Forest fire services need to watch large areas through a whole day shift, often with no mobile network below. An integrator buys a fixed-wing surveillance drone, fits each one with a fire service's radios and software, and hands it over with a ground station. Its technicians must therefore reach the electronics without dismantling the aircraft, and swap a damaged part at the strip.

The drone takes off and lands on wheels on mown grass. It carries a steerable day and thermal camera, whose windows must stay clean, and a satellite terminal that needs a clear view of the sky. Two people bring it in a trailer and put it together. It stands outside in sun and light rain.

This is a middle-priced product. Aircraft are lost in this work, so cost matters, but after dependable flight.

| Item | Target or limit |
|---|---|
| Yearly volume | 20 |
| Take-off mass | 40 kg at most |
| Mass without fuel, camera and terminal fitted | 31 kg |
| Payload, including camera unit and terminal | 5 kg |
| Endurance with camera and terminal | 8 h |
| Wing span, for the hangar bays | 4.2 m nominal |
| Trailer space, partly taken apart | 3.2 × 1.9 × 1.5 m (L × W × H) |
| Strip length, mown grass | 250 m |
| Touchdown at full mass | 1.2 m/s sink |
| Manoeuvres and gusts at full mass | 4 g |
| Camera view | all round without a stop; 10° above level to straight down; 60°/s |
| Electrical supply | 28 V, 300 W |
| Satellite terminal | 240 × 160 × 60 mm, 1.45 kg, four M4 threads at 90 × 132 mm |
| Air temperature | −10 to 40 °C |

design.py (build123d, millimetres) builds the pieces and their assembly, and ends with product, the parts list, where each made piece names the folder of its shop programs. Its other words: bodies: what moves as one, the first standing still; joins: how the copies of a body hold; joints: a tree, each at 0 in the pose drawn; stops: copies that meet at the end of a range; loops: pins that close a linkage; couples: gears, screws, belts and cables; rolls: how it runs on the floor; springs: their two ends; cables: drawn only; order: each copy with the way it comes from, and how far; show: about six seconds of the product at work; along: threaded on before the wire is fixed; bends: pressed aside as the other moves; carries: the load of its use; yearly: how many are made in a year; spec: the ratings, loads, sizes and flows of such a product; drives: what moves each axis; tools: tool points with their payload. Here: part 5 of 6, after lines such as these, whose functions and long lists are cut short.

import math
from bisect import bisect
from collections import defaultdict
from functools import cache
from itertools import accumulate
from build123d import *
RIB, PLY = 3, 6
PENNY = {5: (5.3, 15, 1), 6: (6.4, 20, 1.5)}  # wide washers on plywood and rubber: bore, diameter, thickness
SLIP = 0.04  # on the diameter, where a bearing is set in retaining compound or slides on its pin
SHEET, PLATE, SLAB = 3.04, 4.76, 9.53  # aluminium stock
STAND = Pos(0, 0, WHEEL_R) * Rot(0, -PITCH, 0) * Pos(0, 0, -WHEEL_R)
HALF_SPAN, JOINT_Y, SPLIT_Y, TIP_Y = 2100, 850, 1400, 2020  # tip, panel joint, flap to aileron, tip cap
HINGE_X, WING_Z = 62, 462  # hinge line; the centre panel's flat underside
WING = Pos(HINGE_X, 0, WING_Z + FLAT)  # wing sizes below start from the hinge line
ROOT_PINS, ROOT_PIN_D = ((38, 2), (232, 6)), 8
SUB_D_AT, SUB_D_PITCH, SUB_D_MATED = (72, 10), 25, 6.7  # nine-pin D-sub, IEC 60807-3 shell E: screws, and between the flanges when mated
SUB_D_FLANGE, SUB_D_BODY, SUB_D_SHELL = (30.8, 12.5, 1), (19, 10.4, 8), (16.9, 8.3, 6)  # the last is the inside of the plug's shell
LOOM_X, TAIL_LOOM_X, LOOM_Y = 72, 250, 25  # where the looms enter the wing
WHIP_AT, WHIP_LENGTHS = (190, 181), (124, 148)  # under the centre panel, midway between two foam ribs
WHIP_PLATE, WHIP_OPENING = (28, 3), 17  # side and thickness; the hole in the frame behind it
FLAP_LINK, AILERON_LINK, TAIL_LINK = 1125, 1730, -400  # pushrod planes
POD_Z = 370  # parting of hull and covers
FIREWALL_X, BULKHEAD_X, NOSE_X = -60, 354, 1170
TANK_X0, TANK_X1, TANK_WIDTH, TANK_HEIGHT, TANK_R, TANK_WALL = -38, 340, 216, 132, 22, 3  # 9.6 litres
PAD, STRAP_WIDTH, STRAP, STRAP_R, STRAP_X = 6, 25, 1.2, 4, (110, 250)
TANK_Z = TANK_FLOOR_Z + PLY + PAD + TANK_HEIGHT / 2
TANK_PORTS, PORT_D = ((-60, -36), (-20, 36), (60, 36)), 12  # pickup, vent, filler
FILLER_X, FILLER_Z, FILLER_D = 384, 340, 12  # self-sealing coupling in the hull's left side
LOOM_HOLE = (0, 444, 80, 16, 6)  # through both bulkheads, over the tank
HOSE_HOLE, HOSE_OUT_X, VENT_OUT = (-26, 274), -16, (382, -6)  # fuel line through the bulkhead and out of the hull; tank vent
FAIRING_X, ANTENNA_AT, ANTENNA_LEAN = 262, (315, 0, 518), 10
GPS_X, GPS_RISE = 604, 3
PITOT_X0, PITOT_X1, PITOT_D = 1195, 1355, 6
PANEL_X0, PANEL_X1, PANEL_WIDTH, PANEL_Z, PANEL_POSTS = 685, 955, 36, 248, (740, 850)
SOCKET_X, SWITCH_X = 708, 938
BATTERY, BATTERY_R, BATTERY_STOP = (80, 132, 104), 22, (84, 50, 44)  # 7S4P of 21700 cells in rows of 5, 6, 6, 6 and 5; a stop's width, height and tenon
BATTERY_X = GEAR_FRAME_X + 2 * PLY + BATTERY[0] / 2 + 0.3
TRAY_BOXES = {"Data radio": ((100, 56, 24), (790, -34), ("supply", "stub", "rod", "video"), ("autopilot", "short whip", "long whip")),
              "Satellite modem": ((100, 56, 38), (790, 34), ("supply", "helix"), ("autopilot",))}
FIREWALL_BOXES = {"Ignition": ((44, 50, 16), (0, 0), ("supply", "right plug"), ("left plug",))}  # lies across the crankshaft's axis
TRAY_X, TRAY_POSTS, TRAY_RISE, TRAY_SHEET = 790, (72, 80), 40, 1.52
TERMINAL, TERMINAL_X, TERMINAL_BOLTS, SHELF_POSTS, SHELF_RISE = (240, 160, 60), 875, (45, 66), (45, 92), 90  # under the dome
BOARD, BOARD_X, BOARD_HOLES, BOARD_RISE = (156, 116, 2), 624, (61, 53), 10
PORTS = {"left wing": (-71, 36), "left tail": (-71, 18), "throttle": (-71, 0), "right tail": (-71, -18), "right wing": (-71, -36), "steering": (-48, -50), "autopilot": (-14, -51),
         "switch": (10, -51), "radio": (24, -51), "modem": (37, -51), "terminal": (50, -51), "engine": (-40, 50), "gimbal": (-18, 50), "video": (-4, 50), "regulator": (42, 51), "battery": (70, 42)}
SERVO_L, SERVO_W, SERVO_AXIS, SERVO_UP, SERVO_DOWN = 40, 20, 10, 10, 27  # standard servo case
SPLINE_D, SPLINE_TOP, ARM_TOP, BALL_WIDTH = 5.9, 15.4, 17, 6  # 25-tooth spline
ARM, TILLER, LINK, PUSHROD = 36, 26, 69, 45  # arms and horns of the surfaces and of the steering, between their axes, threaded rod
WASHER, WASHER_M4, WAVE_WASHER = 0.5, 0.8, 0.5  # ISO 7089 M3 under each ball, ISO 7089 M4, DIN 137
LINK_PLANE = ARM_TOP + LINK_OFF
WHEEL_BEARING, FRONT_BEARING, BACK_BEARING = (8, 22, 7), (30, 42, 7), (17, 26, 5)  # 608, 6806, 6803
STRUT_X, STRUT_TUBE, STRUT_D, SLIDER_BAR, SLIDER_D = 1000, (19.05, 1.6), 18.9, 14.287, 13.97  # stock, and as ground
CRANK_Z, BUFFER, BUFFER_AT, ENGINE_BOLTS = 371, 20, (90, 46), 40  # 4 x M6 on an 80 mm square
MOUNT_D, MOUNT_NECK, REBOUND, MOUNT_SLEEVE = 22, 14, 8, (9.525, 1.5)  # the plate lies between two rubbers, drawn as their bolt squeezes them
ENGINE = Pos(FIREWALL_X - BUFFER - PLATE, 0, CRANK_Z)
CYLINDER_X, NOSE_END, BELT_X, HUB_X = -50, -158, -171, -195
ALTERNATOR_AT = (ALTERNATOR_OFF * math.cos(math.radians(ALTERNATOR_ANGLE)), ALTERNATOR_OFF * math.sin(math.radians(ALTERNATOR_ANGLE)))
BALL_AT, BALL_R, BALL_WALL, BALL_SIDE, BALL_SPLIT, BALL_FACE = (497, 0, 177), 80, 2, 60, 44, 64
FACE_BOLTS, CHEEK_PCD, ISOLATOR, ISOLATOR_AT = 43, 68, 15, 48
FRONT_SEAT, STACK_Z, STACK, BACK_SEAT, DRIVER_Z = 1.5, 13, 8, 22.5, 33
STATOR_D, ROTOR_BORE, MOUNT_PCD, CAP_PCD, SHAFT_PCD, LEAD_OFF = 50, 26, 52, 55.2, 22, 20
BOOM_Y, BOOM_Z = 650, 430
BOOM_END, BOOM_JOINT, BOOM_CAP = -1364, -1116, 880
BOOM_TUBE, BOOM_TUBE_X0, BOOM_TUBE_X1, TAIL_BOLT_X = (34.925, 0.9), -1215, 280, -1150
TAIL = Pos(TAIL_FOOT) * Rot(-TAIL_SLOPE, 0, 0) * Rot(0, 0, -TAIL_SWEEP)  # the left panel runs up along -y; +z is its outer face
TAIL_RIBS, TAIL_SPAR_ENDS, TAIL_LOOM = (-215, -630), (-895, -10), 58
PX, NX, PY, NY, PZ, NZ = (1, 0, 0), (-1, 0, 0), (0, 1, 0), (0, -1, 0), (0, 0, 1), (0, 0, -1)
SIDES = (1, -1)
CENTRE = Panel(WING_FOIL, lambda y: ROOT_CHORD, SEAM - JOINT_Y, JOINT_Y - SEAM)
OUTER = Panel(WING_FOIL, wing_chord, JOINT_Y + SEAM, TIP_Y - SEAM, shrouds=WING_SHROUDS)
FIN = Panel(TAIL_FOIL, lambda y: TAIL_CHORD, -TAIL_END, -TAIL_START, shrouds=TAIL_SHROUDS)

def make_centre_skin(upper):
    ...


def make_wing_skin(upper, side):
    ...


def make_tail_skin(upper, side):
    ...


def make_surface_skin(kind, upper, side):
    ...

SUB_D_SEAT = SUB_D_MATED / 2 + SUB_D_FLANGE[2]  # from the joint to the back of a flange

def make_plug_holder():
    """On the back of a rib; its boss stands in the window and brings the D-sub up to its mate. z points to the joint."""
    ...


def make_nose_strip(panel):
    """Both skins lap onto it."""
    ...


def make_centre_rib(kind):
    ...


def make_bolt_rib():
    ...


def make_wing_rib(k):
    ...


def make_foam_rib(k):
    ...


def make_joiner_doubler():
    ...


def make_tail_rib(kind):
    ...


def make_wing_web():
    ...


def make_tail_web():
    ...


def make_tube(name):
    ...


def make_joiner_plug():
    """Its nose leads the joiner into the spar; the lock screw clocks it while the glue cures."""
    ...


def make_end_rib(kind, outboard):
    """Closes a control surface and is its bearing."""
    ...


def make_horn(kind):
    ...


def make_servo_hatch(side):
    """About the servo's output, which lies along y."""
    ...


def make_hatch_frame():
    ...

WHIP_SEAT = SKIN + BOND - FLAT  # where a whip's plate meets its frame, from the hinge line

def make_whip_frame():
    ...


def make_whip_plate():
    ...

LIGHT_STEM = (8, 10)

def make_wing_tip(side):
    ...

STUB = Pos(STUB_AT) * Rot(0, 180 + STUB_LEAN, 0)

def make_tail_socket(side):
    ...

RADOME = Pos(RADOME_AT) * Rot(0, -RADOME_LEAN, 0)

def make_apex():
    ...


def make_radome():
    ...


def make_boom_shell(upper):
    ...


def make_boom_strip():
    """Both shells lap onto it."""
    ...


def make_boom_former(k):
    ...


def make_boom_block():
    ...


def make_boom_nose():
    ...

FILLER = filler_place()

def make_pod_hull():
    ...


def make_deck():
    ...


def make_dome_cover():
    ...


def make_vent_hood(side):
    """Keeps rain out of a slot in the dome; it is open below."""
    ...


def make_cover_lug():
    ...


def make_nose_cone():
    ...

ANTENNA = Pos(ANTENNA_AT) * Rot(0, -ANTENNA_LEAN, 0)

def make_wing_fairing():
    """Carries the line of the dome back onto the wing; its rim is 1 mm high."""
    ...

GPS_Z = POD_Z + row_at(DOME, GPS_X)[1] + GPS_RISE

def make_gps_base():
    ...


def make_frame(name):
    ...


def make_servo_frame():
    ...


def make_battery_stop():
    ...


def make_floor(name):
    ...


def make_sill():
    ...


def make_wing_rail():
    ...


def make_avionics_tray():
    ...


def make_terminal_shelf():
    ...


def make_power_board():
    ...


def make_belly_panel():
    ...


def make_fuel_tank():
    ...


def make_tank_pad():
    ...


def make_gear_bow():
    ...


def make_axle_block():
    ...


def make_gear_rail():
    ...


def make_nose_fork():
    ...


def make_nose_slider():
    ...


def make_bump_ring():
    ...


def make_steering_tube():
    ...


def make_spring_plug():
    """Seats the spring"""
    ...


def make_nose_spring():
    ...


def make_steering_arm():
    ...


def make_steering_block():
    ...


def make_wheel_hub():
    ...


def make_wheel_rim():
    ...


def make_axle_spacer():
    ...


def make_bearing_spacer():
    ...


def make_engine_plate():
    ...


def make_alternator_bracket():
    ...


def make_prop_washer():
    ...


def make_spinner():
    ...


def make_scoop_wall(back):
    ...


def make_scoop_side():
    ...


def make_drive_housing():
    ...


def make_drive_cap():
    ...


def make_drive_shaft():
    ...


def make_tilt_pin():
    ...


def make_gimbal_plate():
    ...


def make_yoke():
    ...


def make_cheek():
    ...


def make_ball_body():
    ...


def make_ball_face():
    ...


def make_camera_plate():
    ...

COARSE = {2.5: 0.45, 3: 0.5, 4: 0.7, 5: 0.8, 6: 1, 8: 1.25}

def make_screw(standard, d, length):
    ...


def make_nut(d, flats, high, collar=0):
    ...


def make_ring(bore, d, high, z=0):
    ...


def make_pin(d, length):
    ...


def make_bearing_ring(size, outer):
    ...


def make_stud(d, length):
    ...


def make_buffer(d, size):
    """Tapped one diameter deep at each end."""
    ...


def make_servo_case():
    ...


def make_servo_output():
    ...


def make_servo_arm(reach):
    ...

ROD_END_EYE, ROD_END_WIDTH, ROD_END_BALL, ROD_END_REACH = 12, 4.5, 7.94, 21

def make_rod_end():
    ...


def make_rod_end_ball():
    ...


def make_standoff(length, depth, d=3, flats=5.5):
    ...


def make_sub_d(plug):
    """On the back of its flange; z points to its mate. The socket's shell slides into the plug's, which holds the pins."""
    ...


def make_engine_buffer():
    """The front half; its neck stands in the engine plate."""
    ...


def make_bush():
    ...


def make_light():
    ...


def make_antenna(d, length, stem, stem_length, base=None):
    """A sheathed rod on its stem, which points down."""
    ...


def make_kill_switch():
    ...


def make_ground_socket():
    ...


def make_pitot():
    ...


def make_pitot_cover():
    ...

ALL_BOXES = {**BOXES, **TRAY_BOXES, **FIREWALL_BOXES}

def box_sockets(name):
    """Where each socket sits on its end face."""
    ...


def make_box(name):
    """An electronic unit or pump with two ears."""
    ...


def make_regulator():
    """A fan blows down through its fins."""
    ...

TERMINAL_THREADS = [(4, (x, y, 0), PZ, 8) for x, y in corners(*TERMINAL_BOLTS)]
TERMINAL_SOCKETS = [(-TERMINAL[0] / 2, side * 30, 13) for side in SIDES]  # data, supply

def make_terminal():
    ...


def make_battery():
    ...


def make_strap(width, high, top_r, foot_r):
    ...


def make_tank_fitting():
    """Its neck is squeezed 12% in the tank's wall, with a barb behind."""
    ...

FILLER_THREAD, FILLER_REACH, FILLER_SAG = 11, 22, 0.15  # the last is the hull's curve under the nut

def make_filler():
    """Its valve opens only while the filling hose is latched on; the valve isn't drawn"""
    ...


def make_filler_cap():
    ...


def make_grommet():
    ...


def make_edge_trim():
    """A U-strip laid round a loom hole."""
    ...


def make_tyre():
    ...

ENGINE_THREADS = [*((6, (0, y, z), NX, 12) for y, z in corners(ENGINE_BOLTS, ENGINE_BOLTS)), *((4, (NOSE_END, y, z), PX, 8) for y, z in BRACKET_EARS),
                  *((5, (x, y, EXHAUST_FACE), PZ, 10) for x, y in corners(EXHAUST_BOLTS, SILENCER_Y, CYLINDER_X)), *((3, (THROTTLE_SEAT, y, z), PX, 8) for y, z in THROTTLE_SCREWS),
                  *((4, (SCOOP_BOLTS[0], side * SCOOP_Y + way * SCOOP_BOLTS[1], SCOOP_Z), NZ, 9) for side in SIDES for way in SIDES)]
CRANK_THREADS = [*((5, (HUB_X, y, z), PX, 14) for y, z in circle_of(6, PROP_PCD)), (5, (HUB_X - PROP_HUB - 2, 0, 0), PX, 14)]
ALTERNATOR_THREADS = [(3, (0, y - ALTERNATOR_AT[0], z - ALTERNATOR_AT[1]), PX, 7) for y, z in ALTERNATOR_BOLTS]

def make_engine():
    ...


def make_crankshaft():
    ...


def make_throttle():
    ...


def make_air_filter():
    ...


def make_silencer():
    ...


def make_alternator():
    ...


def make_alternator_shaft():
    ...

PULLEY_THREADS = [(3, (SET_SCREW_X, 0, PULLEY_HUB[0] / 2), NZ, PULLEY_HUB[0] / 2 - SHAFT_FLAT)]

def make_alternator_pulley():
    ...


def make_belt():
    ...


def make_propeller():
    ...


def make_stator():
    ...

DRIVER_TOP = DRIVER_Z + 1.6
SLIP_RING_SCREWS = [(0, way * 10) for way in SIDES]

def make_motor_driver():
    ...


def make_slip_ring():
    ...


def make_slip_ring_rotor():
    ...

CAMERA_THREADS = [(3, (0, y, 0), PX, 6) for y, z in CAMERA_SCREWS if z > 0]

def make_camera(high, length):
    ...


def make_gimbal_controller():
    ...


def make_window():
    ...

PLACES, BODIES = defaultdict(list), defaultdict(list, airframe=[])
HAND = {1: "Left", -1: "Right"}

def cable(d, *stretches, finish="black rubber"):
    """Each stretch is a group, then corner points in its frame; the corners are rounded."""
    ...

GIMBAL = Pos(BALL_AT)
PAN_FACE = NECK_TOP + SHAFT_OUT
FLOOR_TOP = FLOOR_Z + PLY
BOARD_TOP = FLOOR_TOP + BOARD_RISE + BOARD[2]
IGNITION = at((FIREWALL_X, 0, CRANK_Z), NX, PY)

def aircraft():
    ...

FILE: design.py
def wiring(plane):
    def port(name, z):
        """Up from a socket on the board."""
        x, y = PORTS[name]
        return (BOARD_X + x, y, BOARD_TOP), (BOARD_X + x, y, z)

    def into(name, socket, out=24):
        """Straight into a socket on a box."""
        (x, y), (dx, dy, z) = ALL_BOXES[name][1], box_sockets(name)[socket]
        z += FLOOR_TOP * (name not in FIREWALL_BOXES) + (TRAY_RISE + TRAY_SHEET) * (name in TRAY_BOXES)
        return [(x + dx + math.copysign(reach, dx), y + dy, z) for reach in (out, 0)]

    def out_of(*socket):
        return into(*socket)[::-1]

    over, aft, wing_z, ignition = LOOM_HOLE[1], FIREWALL_X - 9, WING.position.Z, plane.on(1, IGNITION)
    for side in SIDES:
        hand, half, fin = HAND[side].lower(), plane.on(side), plane.on(side, TAIL)
        x, z = HINGE_X + LOOM_X, wing_z + SUB_D_AT[1]
        cable(4, (plane, *port(hand + " wing", over)), (half, (400, LOOM_Y + 4, over), (x, LOOM_Y + 4, over), (x, LOOM_Y, z), (x, JOINT_Y - SUB_D_SEAT - SUB_D_BODY[2], z)))
        x = HINGE_X + TAIL_LOOM_X
        for d, shift, end in ((3, -3, "servo"), (2, 0, "light"), (2.5, 2.8, "antenna")):
            start = [*(out_of("Satellite modem", "helix") if side > 0 else out_of("Data radio", "stub")), (640, side * 26, over)] if end == "antenna" else port(hand + " tail", over)
            lane, y = LOOM_Y - 2 + shift, BOOM_Y + shift
            run = [(400, lane, over), (x + shift, lane, over), (x + shift, lane, wing_z + 4), (x + shift, y, wing_z + 4), (x + shift, y, BOOM_Z + 6), (BOOM_TUBE_X0 - 4, y, BOOM_Z + 6)]
            rise = (fin, (TAIL_LOOM + shift, 6, -14), (TAIL_LOOM + shift, -24, 0), (TAIL_LOOM + shift, -60, 1))
            if end == "light":
                rest = (half, (BOOM_END + LIGHT_STEM[1], BOOM_Y, BOOM_Z)),
            elif end == "servo":
                rest = (*rise, (TAIL_LOOM + shift, TAIL_LINK - LINK_PLANE + SERVO_UP, 1)),
            elif side > 0:
                over_servo = [(TAIL_LOOM + shift, TAIL_LINK + along, z) for along, z in ((60, 1), (10, 6), (-6, 9.5), (-60, 9.5), (-100, 1))]
                rest = (*rise, *over_servo, (TAIL_LOOM + shift, -905, 0)), (plane.on(1, RADOME), (0, 0, -20), (0, 0, 0))
            else:
                rest = (half.on(side, STUB), (0, 0, -26), (0, 0, -6)),
            cable(d, (plane, *start), (half, *run), *rest)
        plug = ENGINE.position.X + CYLINDER_X
        cable(5, (ignition, *out_of("Ignition", hand + " plug", 110)), (half, (aft - 20, 176, CRANK_Z), (plug, 180, CRANK_Z), (plug, 144, CRANK_Z)))
    # engine
    cable(4, (plane.on(1, ENGINE), (NOSE_END + 42, *ALTERNATOR_AT), (NOSE_END + 62, *ALTERNATOR_AT), (-60, 10, over - CRANK_Z)),
          (plane, (420, 10, over), (500, 60, 380), *into("Regulator", "alternator", 32)))
    cable(3, (plane, *port("throttle", over), (-40, 0, over), (aft - 6, -30, over), (aft - 6, -30, 292), (-100, -22, 292), (-174, -22, 292), (-174, -SERVO_W / 2, 292)))
    cable(3, (plane, *out_of("Engine controller", "ignition"), (450, 40, 400), (410, -6, over), (aft - 2, -6, over), (aft - 2, -52, 420)), (ignition, *into("Ignition", "supply", 30)))
    cable(4, (plane, *out_of("Engine controller", "engine", 32), (458, 20, 400), (420, -12, over), (-125, -12, over), (-125, -8, CRANK_Z + 35)))  # injector and sensors
    cable(3, (plane, *out_of("Engine controller", "pump"), *into("Fuel pump", "supply")))
    cable(4, (plane, *port("engine", 356), (500, 74, 356), *into("Engine controller", "supply")))
    # supply
    cable(4, (plane, *out_of("Regulator", "bus", 30), (692, 76, 352), *port("regulator", 352)[::-1]))
    cable(4, (plane, *out_of("Regulator", "ground", 46), (SOCKET_X, 0, 316), (SOCKET_X, 0, PANEL_Z + 11)))
    cable(6, (plane, *port("battery", 372), (724, 74, 372), (950, 74, 372), (990, 30, 382), (BATTERY_X - BATTERY[0] / 2, 30, 382)), finish="red plastic")
    cable(2.5, (plane, *port("switch", 360), (700, -82, 360), (894, -82, 360), (894, 14, 344), (874, 14, 320), (874, 14, 266), (SWITCH_X - 20, 13, 260), (SWITCH_X - 6.5, 2, 258)))
    cable(3, (plane, *port("steering", 376), (700, -74, 376), (STRUT_X - LINK - 18, -74, 376), (STRUT_X - LINK - 18, 0, 376), (STRUT_X - LINK - 18, 0, FLOOR_TOP + SERVO_UP)))
    cable(4, (plane, *port("autopilot", 348), (690, -58, 340), *into("Autopilot", "supply")))
    cable(4, (plane, *port("video", 345), (690, 60, 336), *into("Video processor", "supply")))
    cable(3, (plane, *port("radio", 356), *into("Data radio", "supply")))
    cable(3, (plane, *port("modem", 380), *into("Satellite modem", "supply", 40)))
    cable(3, (plane, *port("gimbal", 366), (BALL_AT[0] + 22, 0, 366), (BALL_AT[0] + 22, 0, BALL_AT[2] + PAN_FACE + DRIVER_TOP)))
    pan_drive = plane.on(1, GIMBAL * Pos(0, 0, PAN_FACE + DRIVER_TOP))
    cable(3, (pan_drive, (-25, 0, 0), (-25, 0, 16), (-4, 0, 16), (-4, 0, 2.4)))  # from the pan driver to the slip ring: 12 V and the gimbal's CAN pair
    data, supply = ([(TERMINAL_X + x - out, y, FLOOR_TOP + SHELF_RISE + SHEET + z) for out in (50, 0)] for x, y, z in TERMINAL_SOCKETS)
    cable(3, (plane, *port("terminal", supply[0][2]), *supply))
    # data: the autopilot has a lead of its own to the data radio, the modem and the video processor
    cable(3, (plane, *out_of("Autopilot", "radio", 46), *into("Data radio", "autopilot", 41)))
    cable(3, (plane, *out_of("Autopilot", "modem", 52), *into("Satellite modem", "autopilot", 47)))
    cable(3, (plane, *out_of("Autopilot", "video"), *into("Video processor", "autopilot")))
    cable(4, (plane, *out_of("Video processor", "gimbal", 40), (690, 14, 372), (BALL_AT[0], 0, 372), (BALL_AT[0], 0, BALL_AT[2] + PAN_FACE + DRIVER_TOP + 2.4)))
    cable(3, (plane, *out_of("Video processor", "terminal", 40), *data))
    cable(3, (plane, *out_of("Video processor", "radio", 42), *into("Data radio", "video", 40)))
    x, z = HINGE_X + TAIL_LOOM_X + 2.5, wing_z + 9
    for side, socket, lane, turn in ((-1, "short whip", -21.5, -12), (1, "long whip", -12, 14)):  # back over the radio and into the wing beside the tail looms
        foot = [(HINGE_X + WHIP_AT[0], WHIP_AT[1], high) for high in (z, wing_z + WHIP_SEAT - WHIP_PLATE[1] + 10)]
        cable(2.5, (plane, *out_of("Data radio", socket, 36), (876, lane, 378), (700, lane, 378), (640, turn, 450)),
              (plane.on(side), (400, 20, over + 4), (x, 20, over + 4), (x, 20, z), (x, WHIP_AT[1], z), *foot))
    radio = into("Data radio", "rod")
    cable(2.5, (plane.on(1, ANTENNA), (0, 0, -6)), (plane, (ANTENNA_AT[0] + 2.5, 0, ANTENNA_AT[2] - 13.5), (400, 0, ANTENNA_AT[2] - 12), (680, radio[0][1], 420), *radio))
    cable(2.5, (plane, (GPS_X, 0, GPS_Z - 10), (GPS_X, 0, 430), (690, -26, 350), *into("Autopilot", "gps", 36)))
    # air and fuel
    cable(4, (plane, (PITOT_X0, 0, POD_Z), (1150, 0, POD_Z), (1116, -14, 424), (1006, -24, 424), (1004, -50, 366), (906, -60, 366), *into("Autopilot", "pitot", 60)), finish="clear")  # twin hose: pitot and static
    (pickup, vent, filler), hose = [(TANK_X1 + 12, y, TANK_Z + z) for y, z in TANK_PORTS], HOSE_HOLE[0]
    cable(5, (plane, pickup, (368, pickup[1], pickup[2]), (382, pickup[1], pickup[2] - 4)), finish="yellow plastic")
    cable(5, (plane, (TANK_X1 - 8, *pickup[1:]), (TANK_X1 - 60, *pickup[1:]), (TANK_X0 + 150, 0, TANK_Z - TANK_HEIGHT / 2 + TANK_WALL + 3)), finish="yellow plastic")  # ends in a weighted felt pickup
    roof = TANK_Z + TANK_HEIGHT / 2 - TANK_WALL  # vent and filler end under it, so that no fuel stands in either; the vent climbs over it before it falls
    for _, y, z in (vent, filler):
        cable(4, (plane, (TANK_X1 - 8, y, z), (TANK_X1 - 34, y, z), (TANK_X1 - 34, y, roof - 1.5)), finish="yellow plastic")
    cable(4, (plane, vent, (370, *vent[1:]), (370, vent[1] - 10, roof + 6), (VENT_OUT[0], VENT_OUT[1] + 10, roof + 6), (*VENT_OUT, 400), (*VENT_OUT, 240)), finish="yellow plastic")
    cable(6, (plane.on(1, Pos(0, 0, POD_Z) * FILLER), (0, 0, -FILLER_REACH), (0, 0, -FILLER_REACH - 40)), (plane, (398, *filler[1:]), filler), finish="yellow plastic")
    cable(5, (plane, (394, -44, 322), (390, hose, 322), (386, hose, HOSE_HOLE[1]), (60, hose, 282), (HOSE_OUT_X + 6, hose, 282), (HOSE_OUT_X - 18, hose, 238), (-84, hose, 250), (-92, -12, 305), (-110, -8, 312)))


AIRCRAFT = aircraft()
wiring(AIRCRAFT)


def copies(name, piece):
    return [place * piece for place in PLACES[name]]


if __name__ == "__main__":
    assembly = Compound(children=[
        *copies("Hull", make_pod_hull()),  # Hull
        *copies("Deck", make_deck()),  # Deck
        *copies("Dome cover", make_dome_cover()),  # Dome cover
        *copies("Centre upper skin", make_centre_skin(True)),  # Centre upper skin
        *copies("Boom upper shell", make_boom_shell(True)),  # Boom upper shell
        *copies("Left wing upper skin", make_wing_skin(True, 1)),  # Left wing upper skin
        *copies("Left tail outer skin", make_tail_skin(True, 1)),  # Left tail outer skin
        *copies("Left flap upper skin", make_surface_skin("flap", True, 1)),  # Left flap upper skin
        *copies("Left aileron upper skin", make_surface_skin("aileron", True, 1)),  # Left aileron upper skin
        *copies("Left ruddervator upper skin", make_surface_skin("ruddervator", True, 1)),  # Left ruddervator upper skin
        *copies("Right wing upper skin", make_wing_skin(True, -1)),  # Right wing upper skin
        *copies("Right tail outer skin", make_tail_skin(True, -1)),  # Right tail outer skin
        *copies("Right flap upper skin", make_surface_skin("flap", True, -1)),  # Right flap upper skin
        *copies("Right aileron upper skin", make_surface_skin("aileron", True, -1)),  # Right aileron upper skin
        *copies("Right ruddervator upper skin", make_surface_skin("ruddervator", True, -1)),  # Right ruddervator upper skin
        *copies("Centre lower skin", make_centre_skin(False)),  # Centre lower skin
        *copies("Boom lower shell", make_boom_shell(False)),  # Boom lower shell
        *copies("Left wing lower skin", make_wing_skin(False, 1)),  # Left wing lower skin
        *copies("Left tail inner skin", make_tail_skin(False, 1)),  # Left tail inner skin
        *copies("Left flap lower skin", make_surface_skin("flap", False, 1)),  # Left flap lower skin
        *copies("Left aileron lower skin", make_surface_skin("aileron", False, 1)),  # Left aileron lower skin
        *copies("Left ruddervator lower skin", make_surface_skin("ruddervator", False, 1)),  # Left ruddervator lower skin
        *copies("Right wing lower skin", make_wing_skin(False, -1)),  # Right wing lower skin
        *copies("Right tail inner skin", make_tail_skin(False, -1)),  # Right tail inner skin
        *copies("Right flap lower skin", make_surface_skin("flap", False, -1)),  # Right flap lower skin
        *copies("Right aileron lower skin", make_surface_skin("aileron", False, -1)),  # Right aileron lower skin
        *copies("Right ruddervator lower skin", make_surface_skin("ruddervator", False, -1)),  # Right ruddervator lower skin
        *copies("Left wing tip", make_wing_tip(1)),  # Left wing tip
        *copies("Left tail socket", make_tail_socket(1)),  # Left tail socket
        *copies("Left servo hatch", make_servo_hatch(1)),  # Left servo hatch
        *copies("Right wing tip", make_wing_tip(-1)),  # Right wing tip
        *copies("Right tail socket", make_tail_socket(-1)),  # Right tail socket
        *copies("Right servo hatch", make_servo_hatch(-1)),  # Right servo hatch
        *copies("Apex", make_apex()),  # Apex
        *copies("Radome", make_radome()),  # Radome
        *copies("Boom nose", make_boom_nose()),  # Boom nose
        *copies("Nose cone", make_nose_cone()),  # Nose cone
        *copies("Wing fairing", make_wing_fairing()),  # Wing fairing
        *copies("GPS base", make_gps_base()),  # GPS base
        *copies("Left vent hood", make_vent_hood(1)),  # Left vent hood
        *copies("Right vent hood", make_vent_hood(-1)),  # Right vent hood
        *copies("Whip plate", make_whip_plate()),  # Whip plate
        *copies("Belly panel", make_belly_panel()),  # Belly panel
        *copies("Hatch frame", make_hatch_frame()),  # Hatch frame
        *copies("Servo frame", make_servo_frame()),  # Servo frame
        *copies("Cover lug", make_cover_lug()),  # Cover lug
        *copies("Plug holder", make_plug_holder()),  # Plug holder
        *copies("Yoke", make_yoke()),  # Yoke
        *copies("Cheek", make_cheek()),  # Cheek
        *copies("Ball body", make_ball_body()),  # Ball body
        *copies("Ball face", make_ball_face()),  # Ball face
        *copies("Flap inner rib", make_end_rib("flap", False)),  # Flap inner rib
        *copies("Flap outer rib", make_end_rib("flap", True)),  # Flap outer rib
        *copies("Aileron inner rib", make_end_rib("aileron", False)),  # Aileron inner rib
        *copies("Aileron outer rib", make_end_rib("aileron", True)),  # Aileron outer rib
        *copies("Ruddervator end rib", make_end_rib("ruddervator", True)),  # Ruddervator end rib
        *copies("Flap horn", make_horn("flap")),  # Flap horn
        *copies("Aileron horn", make_horn("aileron")),  # Aileron horn
        *copies("Ruddervator horn", make_horn("ruddervator")),  # Ruddervator horn
        *copies("Centre rib", make_centre_rib("plain")),  # Centre rib
        *copies("Centre end rib", make_centre_rib("end")),  # Centre end rib
        *copies("Wing rib 1", make_wing_rib(0)),  # Wing rib 1
        *copies("Wing rib 2", make_wing_rib(1)),  # Wing rib 2
        *copies("Wing rib 3", make_wing_rib(2)),  # Wing rib 3
        *copies("Wing rib 4", make_wing_rib(3)),  # Wing rib 4
        *copies("Wing rib 5", make_wing_rib(4)),  # Wing rib 5
        *copies("Wing rib 6", make_wing_rib(5)),  # Wing rib 6
        *copies("Wing rib 7", make_wing_rib(6)),  # Wing rib 7
        *copies("Joiner doubler", make_joiner_doubler()),  # Joiner doubler
        *copies("Tail rib", make_tail_rib("plain")),  # Tail rib
        *copies("Tail hinge rib", make_tail_rib("hinge")),  # Tail hinge rib
        *copies("Wing web", make_wing_web()),  # Wing web
        *copies("Tail web", make_tail_web()),  # Tail web
        *copies("Centre foam rib", make_centre_rib("foam")),  # Centre foam rib
        *copies("Foam rib 1", make_foam_rib(0)),  # Foam rib 1
        *copies("Foam rib 2", make_foam_rib(1)),  # Foam rib 2
        *copies("Foam rib 3", make_foam_rib(2)),  # Foam rib 3
        *copies("Foam rib 4", make_foam_rib(3)),  # Foam rib 4
        *copies("Foam rib 5", make_foam_rib(4)),  # Foam rib 5
        *copies("Foam rib 6", make_foam_rib(5)),  # Foam rib 6
        *copies("Foam rib 7", make_foam_rib(6)),  # Foam rib 7
        *copies("Foam rib 8", make_foam_rib(7)),  # Foam rib 8
        *copies("Foam rib 9", make_foam_rib(8)),  # Foam rib 9
        *copies("Foam rib 10", make_foam_rib(9)),  # Foam rib 10
        *copies("Foam rib 11", make_foam_rib(10)),  # Foam rib 11
        *copies("Foam rib 12", make_foam_rib(11)),  # Foam rib 12
        *copies("Foam rib 13", make_foam_rib(12)),  # Foam rib 13
        *copies("Foam rib 14", make_foam_rib(13)),  # Foam rib 14
        *copies("Foam rib 15", make_foam_rib(14)),  # Foam rib 15
        *copies("Foam rib 16", make_foam_rib(15)),  # Foam rib 16
        *copies("Foam rib 17", make_foam_rib(16)),  # Foam rib 17
        *copies("Foam rib 18", make_foam_rib(17)),  # Foam rib 18
        *copies("Foam rib 19", make_foam_rib(18)),  # Foam rib 19
        *copies("Foam rib 20", make_foam_rib(19)),  # Foam rib 20
        *copies("Tail foam rib", make_tail_rib("foam")),  # Tail foam rib
        *copies("Tail nose rib", make_tail_rib("nose")),  # Tail nose rib
        *copies("Centre nose strip", make_nose_strip(CENTRE)),  # Centre nose strip
        *copies("Wing nose strip", make_nose_strip(OUTER)),  # Wing nose strip
        *copies("Tail nose strip", make_nose_strip(FIN)),  # Tail nose strip
        *copies("Boom strip", make_boom_strip()),  # Boom strip
        *copies("Boom former 1", make_boom_former(0)),  # Boom former 1
        *copies("Boom former 2", make_boom_former(1)),  # Boom former 2
        *copies("Boom former 3", make_boom_former(2)),  # Boom former 3
        *copies("Boom former 4", make_boom_former(3)),  # Boom former 4
        *copies("Firewall", make_frame("Firewall")),  # Firewall
        *copies("Bulkhead", make_frame("Bulkhead")),  # Bulkhead
        *copies("Keel frame", make_frame("Keel frame")),  # Keel frame
        *copies("Gear frame", make_frame("Gear frame")),  # Gear frame
        *copies("Tank floor", make_floor("Tank floor")),  # Tank floor
        *copies("Front floor", make_floor("Front floor")),  # Front floor
        *copies("Battery floor", make_floor("Battery floor")),  # Battery floor
        *copies("Battery stop", make_battery_stop()),  # Battery stop
        *copies("Sill", make_sill()),  # Sill
        *copies("Whip frame", make_whip_frame()),  # Whip frame
        *copies("Bolt rib", make_bolt_rib()),  # Bolt rib
        *copies("Boom block", make_boom_block()),  # Boom block
        *copies("Wing rail", make_wing_rail()),  # Wing rail
        *copies("Avionics tray", make_avionics_tray()),  # Avionics tray
        *copies("Terminal shelf", make_terminal_shelf()),  # Terminal shelf
        *copies("Engine plate", make_engine_plate()),  # Engine plate
        *copies("Alternator bracket", make_alternator_bracket()),  # Alternator bracket
        *copies("Gimbal plate", make_gimbal_plate()),  # Gimbal plate
        *copies("Camera plate", make_camera_plate()),  # Camera plate
        *copies("Steering arm", make_steering_arm()),  # Steering arm
        *copies("Steering block", make_steering_block()),  # Steering block
        *copies("Tank pad", make_tank_pad()),  # Tank pad
        *copies("Bump ring", make_bump_ring()),  # Bump ring
        *copies("Main spar", make_tube("Main spar")),  # Main spar
        *copies("Rear spar", make_tube("Rear spar")),  # Rear spar
        *copies("Joiner", make_tube("Joiner")),  # Joiner
        *copies("Outer spar", make_tube("Outer spar")),  # Outer spar
        *copies("Tail spar", make_tube("Tail spar")),  # Tail spar
        *copies("Boom tube", make_tube("Boom tube")),  # Boom tube
        *copies("Wing hinge rod", make_tube("Wing hinge rod")),  # Wing hinge rod
        *copies("Tail hinge rod", make_tube("Tail hinge rod")),  # Tail hinge rod
        *copies("Nose slider", make_nose_slider()),  # Nose slider
        *copies("Thrust sleeve", make_tube("Thrust sleeve")),  # Thrust sleeve
        *copies("Mount sleeve", make_tube("Mount sleeve")),  # Mount sleeve
        *copies("Steering tube", make_steering_tube()),  # Steering tube
        *copies("Gear rail", make_gear_rail()),  # Gear rail
        *copies("Gear bow", make_gear_bow()),  # Gear bow
        *copies("Axle block", make_axle_block()),  # Axle block
        *copies("Nose fork", make_nose_fork()),  # Nose fork
        *copies("Scoop back", make_scoop_wall(True)),  # Scoop back
        *copies("Scoop front", make_scoop_wall(False)),  # Scoop front
        *copies("Scoop side", make_scoop_side()),  # Scoop side
        *copies("Nose spring", make_nose_spring()),  # Nose spring
        *copies("Fuel tank", make_fuel_tank()),  # Fuel tank
        *copies("Joiner plug", make_joiner_plug()),  # Joiner plug
        *copies("Spring plug", make_spring_plug()),  # Spring plug
        *copies("Wheel hub", make_wheel_hub()),  # Wheel hub
        *copies("Wheel rim", make_wheel_rim()),  # Wheel rim
        *copies("Bearing spacer", make_bearing_spacer()),  # Bearing spacer
        *copies("Axle spacer", make_axle_spacer()),  # Axle spacer
        *copies("Drive housing", make_drive_housing()),  # Drive housing
        *copies("Drive cap", make_drive_cap()),  # Drive cap
        *copies("Drive shaft", make_drive_shaft()),  # Drive shaft
        *copies("Tilt pin", make_tilt_pin()),  # Tilt pin
        *copies("Propeller washer", make_prop_washer()),  # Propeller washer
        *copies("Spinner", make_spinner()),  # Spinner
        *copies("Power board", make_power_board()),  # Power board
        *copies("Engine", make_engine()),  # Engine
        *copies("Crankshaft", make_crankshaft()),  # Crankshaft
        *copies("Throttle", make_throttle()),  # Throttle
        *copies("Silencer", make_silencer()),  # Silencer
        *copies("Air filter", make_air_filter()),  # Air filter
        *copies("Alternator", make_alternator()),  # Alternator
        *copies("Alternator shaft", make_alternator_shaft()),  # Alternator shaft
        *copies("Alternator pulley", make_alternator_pulley()),  # Alternator pulley
        *copies("Set screw M3x4", make_stud(3, 4)),  # Set screw M3x4
        *copies("Belt", make_belt()),  # Belt
        *copies("Propeller", make_propeller()),  # Propeller
        *copies("Engine buffer", make_engine_buffer()),  # Engine buffer
        *copies("Rebound ring", make_ring(MOUNT_SLEEVE[0] + SLIP, MOUNT_D, REBOUND)),  # Rebound ring
        *copies("Isolator", make_buffer(ISOLATOR, 4)),  # Isolator
        *copies("Servo case", make_servo_case()),  # Servo case
        *copies("Servo output", make_servo_output()),  # Servo output
        *copies("Servo arm", make_servo_arm(ARM)),  # Servo arm
        *copies("Short servo arm", make_servo_arm(TILLER)),  # Short servo arm
        *copies("Washer M3", make_ring(3.2, 7, WASHER)),  # Washer M3
        *copies("Washer M4", make_ring(4.3, 9, WASHER_M4)),  # Washer M4
        *copies("Wave washer M4", make_ring(4.3, 9, WAVE_WASHER)),  # Wave washer M4
        *copies("Penny washer M5", make_ring(*PENNY[5])),  # Penny washer M5
        *copies("Penny washer M6", make_ring(*PENNY[6])),  # Penny washer M6
        *copies("Strut bush", make_bush()),  # Strut bush
        *copies("Rod end", make_rod_end()),  # Rod end
        *copies("Rod end ball", make_rod_end_ball()),  # Rod end ball
        *copies("Pushrod", make_stud(3, PUSHROD)),  # Pushrod
        *copies("Wheel bearing outer ring", make_bearing_ring(WHEEL_BEARING, True)),  # Wheel bearing outer ring
        *copies("Wheel bearing inner ring", make_bearing_ring(WHEEL_BEARING, False)),  # Wheel bearing inner ring
        *copies("Back bearing outer ring", make_bearing_ring(BACK_BEARING, True)),  # Back bearing outer ring
        *copies("Back bearing inner ring", make_bearing_ring(BACK_BEARING, False)),  # Back bearing inner ring
        *copies("Output bearing outer ring", make_bearing_ring(FRONT_BEARING, True)),  # Output bearing outer ring
        *copies("Output bearing inner ring", make_bearing_ring(FRONT_BEARING, False)),  # Output bearing inner ring
        *copies("Tyre", make_tyre()),  # Tyre
        *copies("Motor stator", make_stator()),  # Motor stator
        *copies("Motor rotor", make_ring(ROTOR_BORE, 33.8, STACK)),  # Motor rotor
        *copies("Encoder ring", make_ring(BACK_BEARING[0], 22, 2.5)),  # Encoder ring
        *copies("Motor driver", make_motor_driver()),  # Motor driver
        *copies("Slip ring", make_slip_ring()),  # Slip ring
        *copies("Slip ring rotor", make_slip_ring_rotor()),  # Slip ring rotor
        *copies("Daylight camera", make_camera(42, 70)),  # Daylight camera
        *copies("Thermal camera", make_camera(34, 56)),  # Thermal camera
        *copies("Gimbal controller", make_gimbal_controller()),  # Gimbal controller
        *copies("Camera window", make_window()),  # Camera window
        *copies("Thermal window", make_window()),  # Thermal window
        *copies("Fuel pump", make_box("Fuel pump")),  # Fuel pump
        *copies("Engine controller", make_box("Engine controller")),  # Engine controller
        *copies("Autopilot", make_box("Autopilot")),  # Autopilot
        *copies("Video processor", make_box("Video processor")),  # Video processor
        *copies("Data radio", make_box("Data radio")),  # Data radio
        *copies("Satellite modem", make_box("Satellite modem")),  # Satellite modem
        *copies("Ignition", make_box("Ignition")),  # Ignition
        *copies("Regulator", make_regulator()),  # Regulator
        *copies("Satellite terminal", make_terminal()),  # Satellite terminal
        *copies("Shelf standoff", make_standoff(SHELF_RISE, 10, 4, 7)),  # Shelf standoff
        *copies("Battery", make_battery()),  # Battery
        *copies("Tank strap", make_strap(TANK_WIDTH, TANK_HEIGHT + PLY + PAD, TANK_R, TANK_R)),  # Tank strap
        *copies("Battery strap", make_strap(BATTERY[1], BATTERY[2] + PLY, BATTERY_R, STRAP_R)),  # Battery strap
        *copies("Tank fitting", make_tank_fitting()),  # Tank fitting
        *copies("Grommet", make_grommet()),  # Grommet
        *copies("Edge trim", make_edge_trim()),  # Edge trim
        *copies("Fuel coupling", make_filler()),  # Fuel coupling
        *copies("Filler cap", make_filler_cap()),  # Filler cap
        *copies("Wing socket", make_sub_d(False)),  # Wing socket

        *copies("Wing plug", make_sub_d(True)),  # Wing plug
        *copies("Red light", make_light()),  # Red light
        *copies("Green light", make_light()),  # Green light
        *copies("Tail light", make_light()),  # Tail light
        *copies("Rod antenna", make_antenna(11, 143, 6, 8)),  # Rod antenna
        *copies("Stub antenna", make_antenna(5, 38, 4, 8)),  # Stub antenna
        *copies("Helix antenna", make_antenna(44, 140, 8, 8)),  # Helix antenna
        *copies("GPS antenna", make_antenna(26, 17, 8, 10)),  # GPS antenna
        *copies("Short whip", make_antenna(5, WHIP_LENGTHS[0], 6, 10, (9, 45))),  # Short whip
        *copies("Long whip", make_antenna(5, WHIP_LENGTHS[1], 6, 10, (9, 45))),  # Long whip
        *copies("Kill switch", make_kill_switch()),  # Kill switch
        *copies("Ground socket", make_ground_socket()),  # Ground socket
        *copies("Pitot", make_pitot()),  # Pitot
        *copies("Pitot cover", make_pitot_cover()),  # Pitot cover
        *copies("Board standoff", make_standoff(BOARD_RISE, 5)),  # Board standoff
        *copies("Tray standoff", make_standoff(TRAY_RISE, 8)),  # Tray standoff
        *copies("Axle nut", make_nut(8, 13, 6.8, 2.4)),  # Axle nut
        *copies("Jam nut M3", make_nut(3, 5.5, 1.5)),  # Jam nut M3
        *copies("Lock nut M4", make_nut(4, 7, 3.2, 1.6)),  # Lock nut M4
        *copies("Lock nut M6", make_nut(6, 10, 5.2, 1.8)),  # Lock nut M6
        *copies("Panel nut M6", make_nut(6, 10, 3.2)),  # Panel nut M6
        *copies("Panel nut M12", make_nut(12, 18, 6)),  # Panel nut M12
        *copies("Insert", make_ring(4, 5, 6, -6)),  # Insert
        *copies("Root pin", make_pin(ROOT_PIN_D, 20)),  # Root pin
        *copies("Slider pin", make_pin(4, 20)),  # Slider pin
        *copies("Steering pin", make_pin(4, 18)),  # Steering pin
        *copies("Dowel 3x10", make_pin(3, 10)),  # Dowel 3x10
        *copies("Dowel 3x20", make_pin(3, 20)),  # Dowel 3x20
        *copies("Button screw M6x12", make_screw("ISO7380", 6, 12)),  # Button screw M6x12
        *copies("Tapping screw 2.9x9.5", make_screw("TAPPING", 2.9, 9.5)),  # Tapping screw 2.9x9.5
        *copies("Cap screw M4x45", make_screw("ISO4762", 4, 45)),  # Cap screw M4x45
        *copies("Button screw M4x10", make_screw("ISO7380", 4, 10)),  # Button screw M4x10
        *copies("Cap screw M2.5x12", make_screw("ISO4762", 2.5, 12)),  # Cap screw M2.5x12
        *copies("Cap screw M2.5x4", make_screw("ISO4762", 2.5, 4)),  # Cap screw M2.5x4
        *copies("Button screw M3x8", make_screw("ISO7380", 3, 8)),  # Button screw M3x8
        *copies("Button screw M4x6", make_screw("ISO7380", 4, 6)),  # Button screw M4x6
        *copies("Button screw M3x10", make_screw("ISO7380", 3, 10)),  # Button screw M3x10
        *copies("Button screw M4x12", make_screw("ISO7380", 4, 12)),  # Button screw M4x12
        *copies("Tapping screw 2.9x13", make_screw("TAPPING", 2.9, 13)),  # Tapping screw 2.9x13
        *copies("Cap screw M6x25", make_screw("ISO4762", 6, 25)),  # Cap screw M6x25
        *copies("Cap screw M8x60", make_screw("ISO4762", 8, 60)),  # Cap screw M8x60
        *copies("Button screw M3x6", make_screw("ISO7380", 3, 6)),  # Button screw M3x6
        *copies("Tapping screw 2.9x6.5", make_screw("TAPPING", 2.9, 6.5)),  # Tapping screw 2.9x6.5
        *copies("Button screw M3x12", make_screw("ISO7380", 3, 12)),  # Button screw M3x12
        *copies("Tapping screw 2.2x4.5", make_screw("TAPPING", 2.2, 4.5)),  # Tapping screw 2.2x4.5
        *copies("Tapping screw 2.2x6.5", make_screw("TAPPING", 2.2, 6.5)),  # Tapping screw 2.2x6.5
        *copies("Cap screw M6x16", make_screw("ISO4762", 6, 16)),  # Cap screw M6x16
        *copies("Cap screw M6x50", make_screw("ISO4762", 6, 50)),  # Cap screw M6x50
        *copies("Cap screw M4x65", make_screw("ISO4762", 4, 65)),  # Cap screw M4x65
        *copies("Cap screw M3x8", make_screw("ISO4762", 3, 8)),  # Cap screw M3x8
        *copies("Cap screw M5x16", make_screw("ISO4762", 5, 16)),  # Cap screw M5x16
        *copies("Button screw M4x8", make_screw("ISO7380", 4, 8)),  # Button screw M4x8
        *copies("Cap screw M5x35", make_screw("ISO4762", 5, 35)),  # Cap screw M5x35
        *copies("Cap screw M5x50", make_screw("ISO4762", 5, 50)),  # Cap screw M5x50
        *copies("Cap screw M4x50", make_screw("ISO4762", 4, 50)),  # Cap screw M4x50
        *copies("Button screw M5x16", make_screw("ISO7380", 5, 16)),  # Button screw M5x16
        *copies("Cap screw M5x45", make_screw("ISO4762", 5, 45)),  # Cap screw M5x45
    ])
    assembly.location = STAND


SHELL, NYLON, WOOD, SPRUCE, RIGID_FOAM, STAINLESS = "ASA", "PA12", "plywood", "spruce", "foam", "stainless steel 304"
ALLOY, HARD_ALLOY, SOFT_ALLOY = "aluminium 6061-T6", "aluminium 7075-T6", "aluminium 5052-H32"
GREY, SLATE, BIRCH, CREAM, SILVER, BLACK, RED = "#b4b9c0 paint", "#39414c paint", "plywood", "#e8e4d4 plastic", "aluminium", "black anodised", "#a02424 anodised"
TWIN = "petrol engine, opposed twin two-stroke, 100 cc, 6 kW at 7500 rpm, injected, with throttle body and hub pulley"
DYNAMO = "brushless alternator 28 V 300 W"
SERVO = "servo, standard case, sealed, steel gears, CAN, 28 V 1 A, 3.2 N m"
ROD_END = "female rod end M3, right-hand, bore 3, 2.4 kN"
TORQUE_MOTOR = "frameless gimbal motor 50 x 8, bore 26, wound for 12 V 1.5 A, 0.25 N m"
SLIP_RING = "capsule slip ring 12 mm, 12 ways, 2 A"
SEALED_BEARING = "sealed ball bearing 608-2RS, 8 x 22 x 7"


def made(folder, material, finish):
    return {"folder": folder, "material": material, "finish": finish}


def unit(name, material, finish, grams, **words):
    return {"bought": name, "material": material, "finish": finish, "grams": grams, **words}


def thread(d, start, way, length, male=False, pitch=None):
    return {"male": male, "d": d, "pitch": pitch or COARSE[d], "from": list(start), "to": list(Vector(start) + Vector(way) * length)}


def female(threads):
    return [thread(*row) for row in threads]


def both_ends(d, length, depth):
    return female([(d, (0, 0, 0), PZ, depth), (d, (0, 0, length), NZ, depth)])


product = {
    "name": "Twin-boom surveillance aeroplane, 4.2 m span",
    "yearly": 20,
    "pieces": {
        "Hull": made("hull", SHELL, GREY),
        "Deck": made("deck", SHELL, GREY),
        "Dome cover": made("dome_cover", SHELL, GREY),
        "Centre upper skin": made("centre_upper_skin", SHELL, GREY),
        "Boom upper shell": made("boom_upper_shell", SHELL, GREY),
        "Left wing upper skin": made("left_wing_upper_skin", SHELL, GREY),
        "Left tail outer skin": made("left_tail_outer_skin", SHELL, GREY),
        "Left flap upper skin": made("left_flap_upper_skin", SHELL, GREY),
        "Left aileron upper skin": made("left_aileron_upper_skin", SHELL, GREY),
        "Left ruddervator upper skin": made("left_ruddervator_upper_skin", SHELL, GREY),
        "Right wing upper skin": made("right_wing_upper_skin", SHELL, GREY),
        "Right tail outer skin": made("right_tail_outer_skin", SHELL, GREY),
        "Right flap upper skin": made("right_flap_upper_skin", SHELL, GREY),
        "Right aileron upper skin": made("right_aileron_upper_skin", SHELL, GREY),
        "Right ruddervator upper skin": made("right_ruddervator_upper_skin", SHELL, GREY),
        "Centre lower skin": made("centre_lower_skin", SHELL, GREY),
        "Boom lower shell": made("boom_lower_shell", SHELL, GREY),
        "Left wing lower skin": made("left_wing_lower_skin", SHELL, GREY),
        "Left tail inner skin": made("left_tail_inner_skin", SHELL, GREY),
        "Left flap lower skin": made("left_flap_lower_skin", SHELL, GREY),
        "Left aileron lower skin": made("left_aileron_lower_skin", SHELL, GREY),
        "Left ruddervator lower skin": made("left_ruddervator_lower_skin", SHELL, GREY),
        "Right wing lower skin": made("right_wing_lower_skin", SHELL, GREY),
        "Right tail inner skin": made("right_tail_inner_skin", SHELL, GREY),
        "Right flap lower skin": made("right_flap_lower_skin", SHELL, GREY),
        "Right aileron lower skin": made("right_aileron_lower_skin", SHELL, GREY),
        "Right ruddervator lower skin": made("right_ruddervator_lower_skin", SHELL, GREY),
        "Left wing tip": made("left_wing_tip", NYLON, GREY),
        "Left tail socket": made("left_tail_socket", NYLON, GREY),
        "Left servo hatch": made("left_servo_hatch", NYLON, GREY),
        "Right wing tip": made("right_wing_tip", NYLON, GREY),
        "Right tail socket": made("right_tail_socket", NYLON, GREY),
        "Right servo hatch": made("right_servo_hatch", NYLON, GREY),
        "Apex": made("apex", NYLON, GREY),
        "Radome": made("radome", NYLON, GREY),
        "Boom nose": made("boom_nose", NYLON, GREY),
        "Nose cone": made("nose_cone", NYLON, GREY),
        "Wing fairing": made("wing_fairing", NYLON, GREY),
        "GPS base": made("gps_base", NYLON, GREY),
        "Left vent hood": made("left_vent_hood", NYLON, GREY),
        "Right vent hood": made("right_vent_hood", NYLON, GREY),
        "Whip plate": made("whip_plate", NYLON, GREY),
        "Belly panel": made("belly_panel", NYLON, GREY),
        "Hatch frame": made("hatch_frame", NYLON, "light grey plastic"),
        "Servo frame": made("servo_frame", NYLON, "light grey plastic"),
        "Cover lug": made("cover_lug", NYLON, "light grey plastic"),
        "Plug holder": made("plug_holder", NYLON, "light grey plastic"),
        "Yoke": made("yoke", NYLON, SLATE),
        "Cheek": made("cheek", NYLON, SLATE),
        "Ball body": made("ball_body", NYLON, SLATE),
        "Ball face": made("ball_face", NYLON, SLATE),
        "Flap inner rib": made("flap_inner_rib", NYLON, "light grey plastic"),
        "Flap outer rib": made("flap_outer_rib", NYLON, "light grey plastic"),
        "Aileron inner rib": made("aileron_inner_rib", NYLON, "light grey plastic"),
        "Aileron outer rib": made("aileron_outer_rib", NYLON, "light grey plastic"),
        "Ruddervator end rib": made("ruddervator_end_rib", NYLON, "light grey plastic"),
        "Flap horn": made("flap_horn", ALLOY, SILVER),
        "Aileron horn": made("aileron_horn", ALLOY, SILVER),
        "Ruddervator horn": made("ruddervator_horn", ALLOY, SILVER),
        "Centre rib": made("centre_rib", WOOD, BIRCH),
        "Centre end rib": made("centre_end_rib", WOOD, BIRCH),
        "Wing rib 1": made("wing_rib_1", WOOD, GREY),
        "Wing rib 2": made("wing_rib_2", WOOD, BIRCH),
        "Wing rib 3": made("wing_rib_3", WOOD, BIRCH),
        "Wing rib 4": made("wing_rib_4", WOOD, BIRCH),
        "Wing rib 5": made("wing_rib_5", WOOD, BIRCH),
        "Wing rib 6": made("wing_rib_6", WOOD, BIRCH),
        "Wing rib 7": made("wing_rib_7", WOOD, GREY),
        "Joiner doubler": made("joiner_doubler", WOOD, BIRCH),
        "Tail rib": made("tail_rib", WOOD, BIRCH),
        "Tail hinge rib": made("tail_hinge_rib", WOOD, BIRCH),
        "Wing web": made("wing_web", WOOD, BIRCH),
        "Tail web": made("tail_web", WOOD, BIRCH),
        "Centre foam rib": made("centre_foam_rib", RIGID_FOAM, CREAM),
        "Foam rib 1": made("foam_rib_1", RIGID_FOAM, CREAM),
        "Foam rib 2": made("foam_rib_2", RIGID_FOAM, CREAM),
        "Foam rib 3": made("foam_rib_3", RIGID_FOAM, CREAM),
        "Foam rib 4": made("foam_rib_4", RIGID_FOAM, CREAM),
        "Foam rib 5": made("foam_rib_5", RIGID_FOAM, CREAM),
        "Foam rib 6": made("foam_rib_6", RIGID_FOAM, CREAM),
        "Foam rib 7": made("foam_rib_7", RIGID_FOAM, CREAM),
        "Foam rib 8": made("foam_rib_8", RIGID_FOAM, CREAM),
        "Foam rib 9": made("foam_rib_9", RIGID_FOAM, CREAM),
        "Foam rib 10": made("foam_rib_10", RIGID_FOAM, CREAM),
        "Foam rib 11": made("foam_rib_11", RIGID_FOAM, CREAM),
        "Foam rib 12": made("foam_rib_12", RIGID_FOAM, CREAM),
        "Foam rib 13": made("foam_rib_13", RIGID_FOAM, CREAM),
        "Foam rib 14": made("foam_rib_14", RIGID_FOAM, CREAM),
        "Foam rib 15": made("foam_rib_15", RIGID_FOAM, CREAM),
        "Foam rib 16": made("foam_rib_16", RIGID_FOAM, CREAM),
        "Foam rib 17": made("foam_rib_17", RIGID_FOAM, CREAM),
        "Foam rib 18": made("foam_rib_18", RIGID_FOAM, CREAM),
        "Foam rib 19": made("foam_rib_19", RIGID_FOAM, CREAM),
        "Foam rib 20": made("foam_rib_20", RIGID_FOAM, CREAM),
        "Tail foam rib": made("tail_foam_rib", RIGID_FOAM, CREAM),
        "Tail nose rib": made("tail_nose_rib", RIGID_FOAM, CREAM),
        "Centre nose strip": made("centre_nose_strip", SPRUCE, SPRUCE),
        "Wing nose strip": made("wing_nose_strip", SPRUCE, SPRUCE),
        "Tail nose strip": made("tail_nose_strip", SPRUCE, SPRUCE),
        "Boom strip": made("boom_strip", WOOD, BIRCH),
        "Boom former 1": made("boom_former_1", WOOD, BIRCH),
        "Boom former 2": made("boom_former_2", WOOD, BIRCH),
        "Boom former 3": made("boom_former_3", WOOD, BIRCH),
        "Boom former 4": made("boom_former_4", WOOD, BIRCH),
        "Firewall": made("firewall", WOOD, GREY),
        "Bulkhead": made("bulkhead", WOOD, GREY),
        "Keel frame": made("keel_frame", WOOD, BIRCH),
        "Gear frame": made("gear_frame", WOOD, BIRCH),
        "Tank floor": made("tank_floor", WOOD, BIRCH),
        "Front floor": made("front_floor", WOOD, BIRCH),
        "Battery floor": made("battery_floor", WOOD, BIRCH),
        "Battery stop": made("battery_stop", WOOD, BIRCH),
        "Sill": made("sill", WOOD, BIRCH),
        "Whip frame": made("whip_frame", WOOD, BIRCH),
        "Bolt rib": made("bolt_rib", ALLOY, SILVER),
        "Boom block": made("boom_block", ALLOY, SILVER),
        "Wing rail": made("wing_rail", ALLOY, SILVER),
        "Avionics tray": made("avionics_tray", ALLOY, BLACK),
        "Terminal shelf": made("terminal_shelf", ALLOY, BLACK),
        "Engine plate": made("engine_plate", ALLOY, SILVER),
        "Alternator bracket": made("alternator_bracket", ALLOY, SILVER),
        "Gimbal plate": made("gimbal_plate", ALLOY, BLACK),
        "Camera plate": made("camera_plate", ALLOY, BLACK),
        "Steering arm": made("steering_arm", ALLOY, SILVER),
        "Steering block": made("steering_block", "acetal (POM)", "white plastic"),
        "Tank pad": made("tank_pad", "rubber NBR", "black rubber"),
        "Bump ring": made("bump_ring", "rubber NBR", "black rubber"),
        "Main spar": made("main_spar", HARD_ALLOY, "aluminium"),
        "Rear spar": made("rear_spar", HARD_ALLOY, "aluminium"),
        "Joiner": made("joiner", HARD_ALLOY, "aluminium"),
        "Outer spar": made("outer_spar", HARD_ALLOY, "aluminium"),
        "Tail spar": made("tail_spar", HARD_ALLOY, "aluminium"),
        "Boom tube": made("boom_tube", HARD_ALLOY, "aluminium"),
        "Wing hinge rod": made("wing_hinge_rod", "stainless spring steel 301", "stainless steel"),
        "Tail hinge rod": made("tail_hinge_rod", "stainless spring steel 301", "stainless steel"),
        "Nose slider": made("nose_slider", STAINLESS, "stainless steel"),
        "Thrust sleeve": made("thrust_sleeve", ALLOY, "aluminium"),
        "Mount sleeve": made("mount_sleeve", STAINLESS, "stainless steel"),
        "Steering tube": made("steering_tube", "alloy steel 42CrMo4", "nickel"),
        "Gear rail": made("gear_rail", HARD_ALLOY, SILVER),
        "Gear bow": made("gear_bow", HARD_ALLOY, "black paint"),
        "Axle block": made("axle_block", ALLOY, "black paint"),
        "Nose fork": made("nose_fork", STAINLESS, "stainless steel"),
        "Scoop back": made("scoop_back", SOFT_ALLOY, SILVER),
        "Scoop front": made("scoop_front", SOFT_ALLOY, SILVER),
        "Scoop side": made("scoop_side", SOFT_ALLOY, SILVER),
        "Nose spring": made("nose_spring", "spring steel", "steel"),
        "Fuel tank": made("fuel_tank", "HDPE", "white plastic"),
        "Joiner plug": made("joiner_plug", ALLOY, SILVER),
        "Spring plug": made("spring_plug", ALLOY, SILVER),
        "Wheel hub": made("wheel_hub", ALLOY, SILVER),
        "Wheel rim": made("wheel_rim", ALLOY, SILVER),
        "Bearing spacer": made("bearing_spacer", ALLOY, SILVER),
        "Axle spacer": made("axle_spacer", ALLOY, SILVER),
        "Drive housing": made("drive_housing", ALLOY, BLACK),
        "Drive cap": made("drive_cap", ALLOY, BLACK),
        "Drive shaft": made("drive_shaft", ALLOY, SILVER),
        "Tilt pin": made("tilt_pin", ALLOY, SILVER),
        "Propeller washer": made("propeller_washer", ALLOY, RED),
        "Spinner": made("spinner", ALLOY, RED),
        "Power board": made("power_board", "FR4", "green"),
        "Engine": unit(TWIN, "aluminium", "aluminium", 2000, threads=female(ENGINE_THREADS)),
        "Crankshaft": unit(TWIN, "steel", "steel", 650, threads=female(CRANK_THREADS)),
        "Throttle": unit(TWIN, "brass", "brass", 12),
        "Silencer": unit("silencer for a 50 cc two-stroke cylinder, 46 x 98", "aluminium", "aluminium", 120),
        "Air filter": unit("wire gauze air filter with clamp, 34 mm neck", "stainless steel", "blackened steel", 45),
        "Alternator": unit(DYNAMO, "aluminium", "aluminium", 300, threads=female(ALTERNATOR_THREADS)),
        "Alternator shaft": unit(DYNAMO, "steel", "steel", 12),
        "Alternator pulley": unit("timing pulley HTD 3M, 32 teeth, 9 mm belt, bore 6", "aluminium", "aluminium", 24, threads=female(PULLEY_THREADS)),
        "Set screw M3x4": {"bought": "ISO4026 M3x4"},
        "Belt": unit("timing belt HTD 3M, 9 wide, endless, 240 long, 80 teeth", "rubber", "black rubber", 6),
        "Propeller": unit("pusher propeller 21 x 18, carbon, drilled 6 x M5 on 29", "carbon fibre", "black plastic", 170),
        "Engine buffer": unit("stepped half of a two-piece centre-bolt mount 22 x 18.5, bore 9.5, oil-proof", "rubber NBR", "black rubber", 7.5),
        "Rebound ring": unit("plain half of a two-piece centre-bolt mount 22 x 8, bore 9.5, oil-proof", "rubber NBR", "black rubber", 3),
        "Isolator": unit("rubber buffer mount 15 x 15 M4, two tapped holes", "rubber", "black rubber", 7, threads=both_ends(4, ISOLATOR, 4)),
        "Servo case": unit(SERVO, "aluminium", "black", 70),
        "Servo output": unit(SERVO, "steel", "steel", 3),
        "Servo arm": unit(SERVO, "aluminium", "black", 3, threads=female([(3, (ARM, 0, ARM_TOP), NZ, 3)])),
        "Short servo arm": unit(SERVO, "aluminium", "black", 3, threads=female([(3, (TILLER, 0, ARM_TOP), NZ, 3)])),
        "Washer M3": {"bought": "ISO7089 M3"},
        "Washer M4": {"bought": "ISO7089 M4"},
        "Wave washer M4": {"bought": "DIN137 M4"},
        "Penny washer M5": unit("large or penny washer ISO7093 M5, 15 x 1, zinc steel", "zinc steel", "zinc steel", 1.21),
        "Penny washer M6": unit("large or penny washer M6, 20 x 1.5, zinc steel", "zinc steel", "zinc steel", 3.32),
        "Strut bush": unit("wrapped composite bush 14 x 16 x 15", "mild steel strip with sintered bronze and PTFE lining", "tin-plated steel", 5.3),
        "Rod end": unit(ROD_END, "zinc steel", "blackened steel", 4.5, threads=female([(3, (0, 0, -ROD_END_REACH), PZ, 10)])),
        "Rod end ball": unit(ROD_END, "bearing steel", "chrome", 1.5),
        "Pushrod": {"bought": f"ROD M3x{PUSHROD}"},
        "Wheel bearing outer ring": unit(SEALED_BEARING, "bearing steel", "ground steel", 8),
        "Wheel bearing inner ring": unit(SEALED_BEARING, "bearing steel", "ground steel", 4),
        "Back bearing outer ring": {"bought": "BEARING 6803"},
        "Back bearing inner ring": {"bought": "BEARING 6803"},
        "Output bearing outer ring": unit("thin section bearing 30 x 42 x 7, radial, 2.9 kN", "bearing steel", "ground steel", 14),
        "Output bearing inner ring": unit("thin section bearing 30 x 42 x 7, radial, 2.9 kN", "bearing steel", "ground steel", 11),
        "Tyre": unit("model aircraft tyre 100 x 32 for a 52 mm flanged rim, foam-filled", "rubber", "black rubber", 105),
        "Motor stator": unit(TORQUE_MOTOR, "laminated silicon steel and copper", "copper", 84),
        "Motor rotor": unit(TORQUE_MOTOR, "steel ring with neodymium magnets", "nickel", 32),
        "Encoder ring": unit("magnetic encoder ring 22 x 17, absolute", "ferrite", "black", 3),
        "Motor driver": unit("gimbal motor driver board 12 V 5 A with encoder reader, CAN", "FR4", "green", 16, threads=female([(2.5, (x, y, DRIVER_TOP), NZ, DRIVER_TOP - DRIVER_Z) for x, y in SLIP_RING_SCREWS])),
        "Slip ring": unit(SLIP_RING, "plastic", "black plastic", 8),
        "Slip ring rotor": unit(SLIP_RING, "plastic", "black plastic", 3),
        "Daylight camera": unit("zoom camera block 10x, full HD, 12 V 4 W", "aluminium", "black", 140, threads=female(CAMERA_THREADS)),
        "Thermal camera": unit("thermal camera core 640 x 512 with 25 mm lens, 12 V 2 W", "aluminium", "black", 120, threads=female(CAMERA_THREADS)),
        "Gimbal controller": unit("gimbal controller with inertial sensor, 12 V 1 W", "FR4", "green", 8),
        "Camera window": unit("optical window 37 x 2", "glass", "black glass", 6),
        "Thermal window": unit("germanium window 37 x 2, coated for 8 to 14 um", "germanium", "black glass", 11.4),
        "Fuel pump": unit("fuel pump with filter and regulator, 3 bar, 12 V 10 W", "aluminium", "black", 140),
        "Engine controller": unit("engine control unit, CAN, 12 V 8 W", "aluminium", "black", 120),
        "Autopilot": unit("autopilot with inertial units, compass, air data and GNSS, 5 V 5 W", "aluminium", "black", 190),
        "Video processor": unit("video processor and encoder, 12 V 10 W", "aluminium", "black", 170),
        "Data radio": unit("data and video radio, 12 V 15 W", "aluminium", "black", 220),
        "Satellite modem": unit("narrowband satellite modem, 12 V 4 W", "aluminium", "black", 380),
        "Ignition": unit("twin spark ignition unit, 12 V 6 W", "aluminium", "aluminium", 130),
        "Regulator": unit("rectifier, regulator and lithium charger with heat sink, fan and a reverse-blocked ground input, 28 V 300 W", "aluminium", "aluminium", 290),
        "Satellite terminal": unit("broadband satellite terminal with built-in antenna, 240 x 160 x 60, 12 V 28 W", "plastic", "white plastic", 1450, threads=female(TERMINAL_THREADS)),
        "Shelf standoff": unit(f"hexagon standoff M4 x {SHELF_RISE}, female-female, 7 across flats, aluminium", "aluminium", "aluminium", 9.6, threads=both_ends(4, SHELF_RISE, 10)),
        "Battery": unit("lithium-ion pack 7S4P 25.2 V 20 Ah with protection board and thermistor", "plastic", "blue plastic", 2100),
        "Tank strap": unit("hook and loop strap 25 x 750", "nylon fabric", "black fabric", 18, flexible=True),
        "Battery strap": unit("hook and loop strap 25 x 500", "nylon fabric", "black fabric", 10, flexible=True),
        "Tank fitting": unit("push-in tank fitting with grommet, 12 mm", "rubber NBR", "black rubber", 5),
        "Grommet": unit("rubber grommet for a 16 mm hole, 16 x 12, 2 mm panel", "rubber NBR", "black rubber", 1.44, flexible=True),
        "Edge trim": unit("silicone U edge trim for a 6 mm panel, 180 long", "silicone", "black rubber", 2.5, flexible=True),
        "Fuel coupling": unit("self-sealing quick coupling for petrol, panel mount M12, 5 mm hose tail", "brass", "nickel", 16, threads=[thread(FILLER_D, (0, 0, 0), NZ, FILLER_THREAD, True, 1)]),
        "Filler cap": unit("push-on dust cap for a 12 mm coupling", "rubber NBR", "black rubber", 1.2),
        "Wing socket": unit("D-sub 9 socket, 5 A a pin", "steel", "zinc steel", 7),
        "Wing plug": unit("D-sub 9 plug, 5 A a pin", "steel", "zinc steel", 7),
        "Red light": unit("LED navigation light, red, 28 V 2 W", "PC", "#e02020 plastic", 5),
        "Green light": unit("LED navigation light, green, 28 V 2 W", "PC", "#10e060 plastic", 5),
